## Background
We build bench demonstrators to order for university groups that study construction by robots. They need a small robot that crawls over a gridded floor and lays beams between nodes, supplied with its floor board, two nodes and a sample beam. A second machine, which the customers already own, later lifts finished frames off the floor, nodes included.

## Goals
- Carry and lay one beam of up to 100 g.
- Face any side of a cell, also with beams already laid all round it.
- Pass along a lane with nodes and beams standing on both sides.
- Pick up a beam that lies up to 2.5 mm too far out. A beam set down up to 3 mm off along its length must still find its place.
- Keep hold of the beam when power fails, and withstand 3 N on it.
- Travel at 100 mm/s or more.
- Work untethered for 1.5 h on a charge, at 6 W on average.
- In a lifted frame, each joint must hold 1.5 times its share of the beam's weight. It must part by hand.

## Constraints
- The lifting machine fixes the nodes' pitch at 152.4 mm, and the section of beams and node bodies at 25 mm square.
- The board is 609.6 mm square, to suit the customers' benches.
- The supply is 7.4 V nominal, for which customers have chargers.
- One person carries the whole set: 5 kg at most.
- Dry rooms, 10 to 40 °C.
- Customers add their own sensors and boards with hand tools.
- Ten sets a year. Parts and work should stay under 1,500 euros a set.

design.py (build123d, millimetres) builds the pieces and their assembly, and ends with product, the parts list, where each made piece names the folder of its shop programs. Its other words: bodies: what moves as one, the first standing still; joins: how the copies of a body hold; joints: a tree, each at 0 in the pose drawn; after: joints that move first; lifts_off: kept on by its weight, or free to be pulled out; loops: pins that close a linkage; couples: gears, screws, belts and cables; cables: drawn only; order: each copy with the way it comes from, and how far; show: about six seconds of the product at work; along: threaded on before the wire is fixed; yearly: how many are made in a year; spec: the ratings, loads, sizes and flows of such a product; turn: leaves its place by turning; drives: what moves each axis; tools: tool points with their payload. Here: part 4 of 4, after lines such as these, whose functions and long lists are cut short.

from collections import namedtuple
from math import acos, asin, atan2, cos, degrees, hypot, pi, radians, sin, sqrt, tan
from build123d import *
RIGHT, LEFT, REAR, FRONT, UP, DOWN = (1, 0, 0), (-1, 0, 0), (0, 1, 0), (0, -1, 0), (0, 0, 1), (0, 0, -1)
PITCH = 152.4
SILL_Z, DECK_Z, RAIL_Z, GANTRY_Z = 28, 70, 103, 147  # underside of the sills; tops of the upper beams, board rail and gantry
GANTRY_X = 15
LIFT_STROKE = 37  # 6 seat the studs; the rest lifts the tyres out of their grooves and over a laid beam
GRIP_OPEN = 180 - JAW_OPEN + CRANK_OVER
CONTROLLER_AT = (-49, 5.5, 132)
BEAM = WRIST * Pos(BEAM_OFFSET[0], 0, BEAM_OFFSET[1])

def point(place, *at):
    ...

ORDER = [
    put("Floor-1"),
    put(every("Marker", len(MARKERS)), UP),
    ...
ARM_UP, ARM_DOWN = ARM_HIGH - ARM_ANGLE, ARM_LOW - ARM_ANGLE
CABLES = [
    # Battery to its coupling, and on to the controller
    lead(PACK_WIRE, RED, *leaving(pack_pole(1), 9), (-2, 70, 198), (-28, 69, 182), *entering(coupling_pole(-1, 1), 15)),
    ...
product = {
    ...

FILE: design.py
    # Rails
    #   pack     7.4 V (8.4 full, cut off at 6.8), 1500 mAh; its protection board (6 A) cuts off the logic too if it drains further; it comes off at its XT30 coupling, and a balance charger charges it by that and its balance lead
    #            20 AWG (15 A at the coupling, 10 A at the JST VH plugs) to a 5 A fuse in a clip on the controller, then through the main switch (6 A), which breaks every rail
    #   logic    7.4 V, 0.1 A: from the main switch through a diode, so that USB can't feed back, to the Arduino Nano, whose regulator gives 5 V, 70 mA to sensors, radio and motor driver
    #   drives   7.4 V, 4.5 A at most (wheels and servos work in turn): from the main switch through a transistor (6.7 A) that only the running Nano holds on, and a stop command cuts
    #            On a lost radio link the wheels brake and the servos hold; on a low battery the arm is lowered before the cut. The shut jaw keeps its beam without power.
    #   servo A  6 V (5.6 at the cut-off), 3 A: front regulator, fed from the drives' rail; 22 AWG, JST XH plug (3 A)
    #   servo B  6 V, 3 A: rear regulator, likewise
    # Loads
    #   front and rear gearmotor   0.7 A at stall   TB6612 bridges A and B (1.2 A each), pulsed down to 6 V, shorted to brake; a red and a black wire, JST PH (2 A)
    #   turn and arm servo         1.2 A at stall   servo A, pulses from the Nano; three-core lead, JST EH (3 A); each reads its own potentiometer
    #   lift and grip servo        1.2 and 0.5 A    servo B, likewise
    #   four floor sensors         12 mA each       5 V, analogue inputs A3 to A6; three-core lead, JST PH
    #   radio                      20 mA            5 V, the Nano's serial port; four-core lead, JST PH
    "cables": CABLES,
    # The beam goes into the gripper on the bench; in use the robot picks it up. The plugs go in with their leads, which are threaded first
    "order": ORDER,
    "show": [
        {"move": {"arm": ARM_UP}, "seconds": 1},
        {"move": {"travel": -PITCH}, "seconds": 1.2},
        {"move": {"lift": LIFT_STROKE}, "seconds": 1.3},
        {"move": {"turn": -90}, "seconds": 1},
        {"move": {"turn": 0}, "seconds": 1},
        {"move": {"lift": 0}, "seconds": 1.3},
        {"move": {"travel": 0}, "seconds": 1.2},
        {"move": {"arm": ARM_DOWN}, "seconds": 1.5},
        {"move": {"grip": GRIP_OPEN}, "seconds": 0.4},
    ],
    "spec": {"grams": 3900, "volts": 7.4, "watts": 6, "run_hours": 1.5, "loads": [
        {"on": "Board tray-1", "newtons": 30, "way": list(LEFT), "at": list(CONTROLLER_AT)},  # a plug pushed home
        {"on": "Gantry beam-1", "newtons": 20, "way": list(RIGHT), "at": [GANTRY_X, 0, GANTRY_Z]},  # the battery peeled off
        *[{"on": piece, "newtons": 3, "way": list(DOWN), "at": point(BEAM)} for piece in ("Jaw-1", "Gripper carrier-1")]]},  # three times the rated payload
}
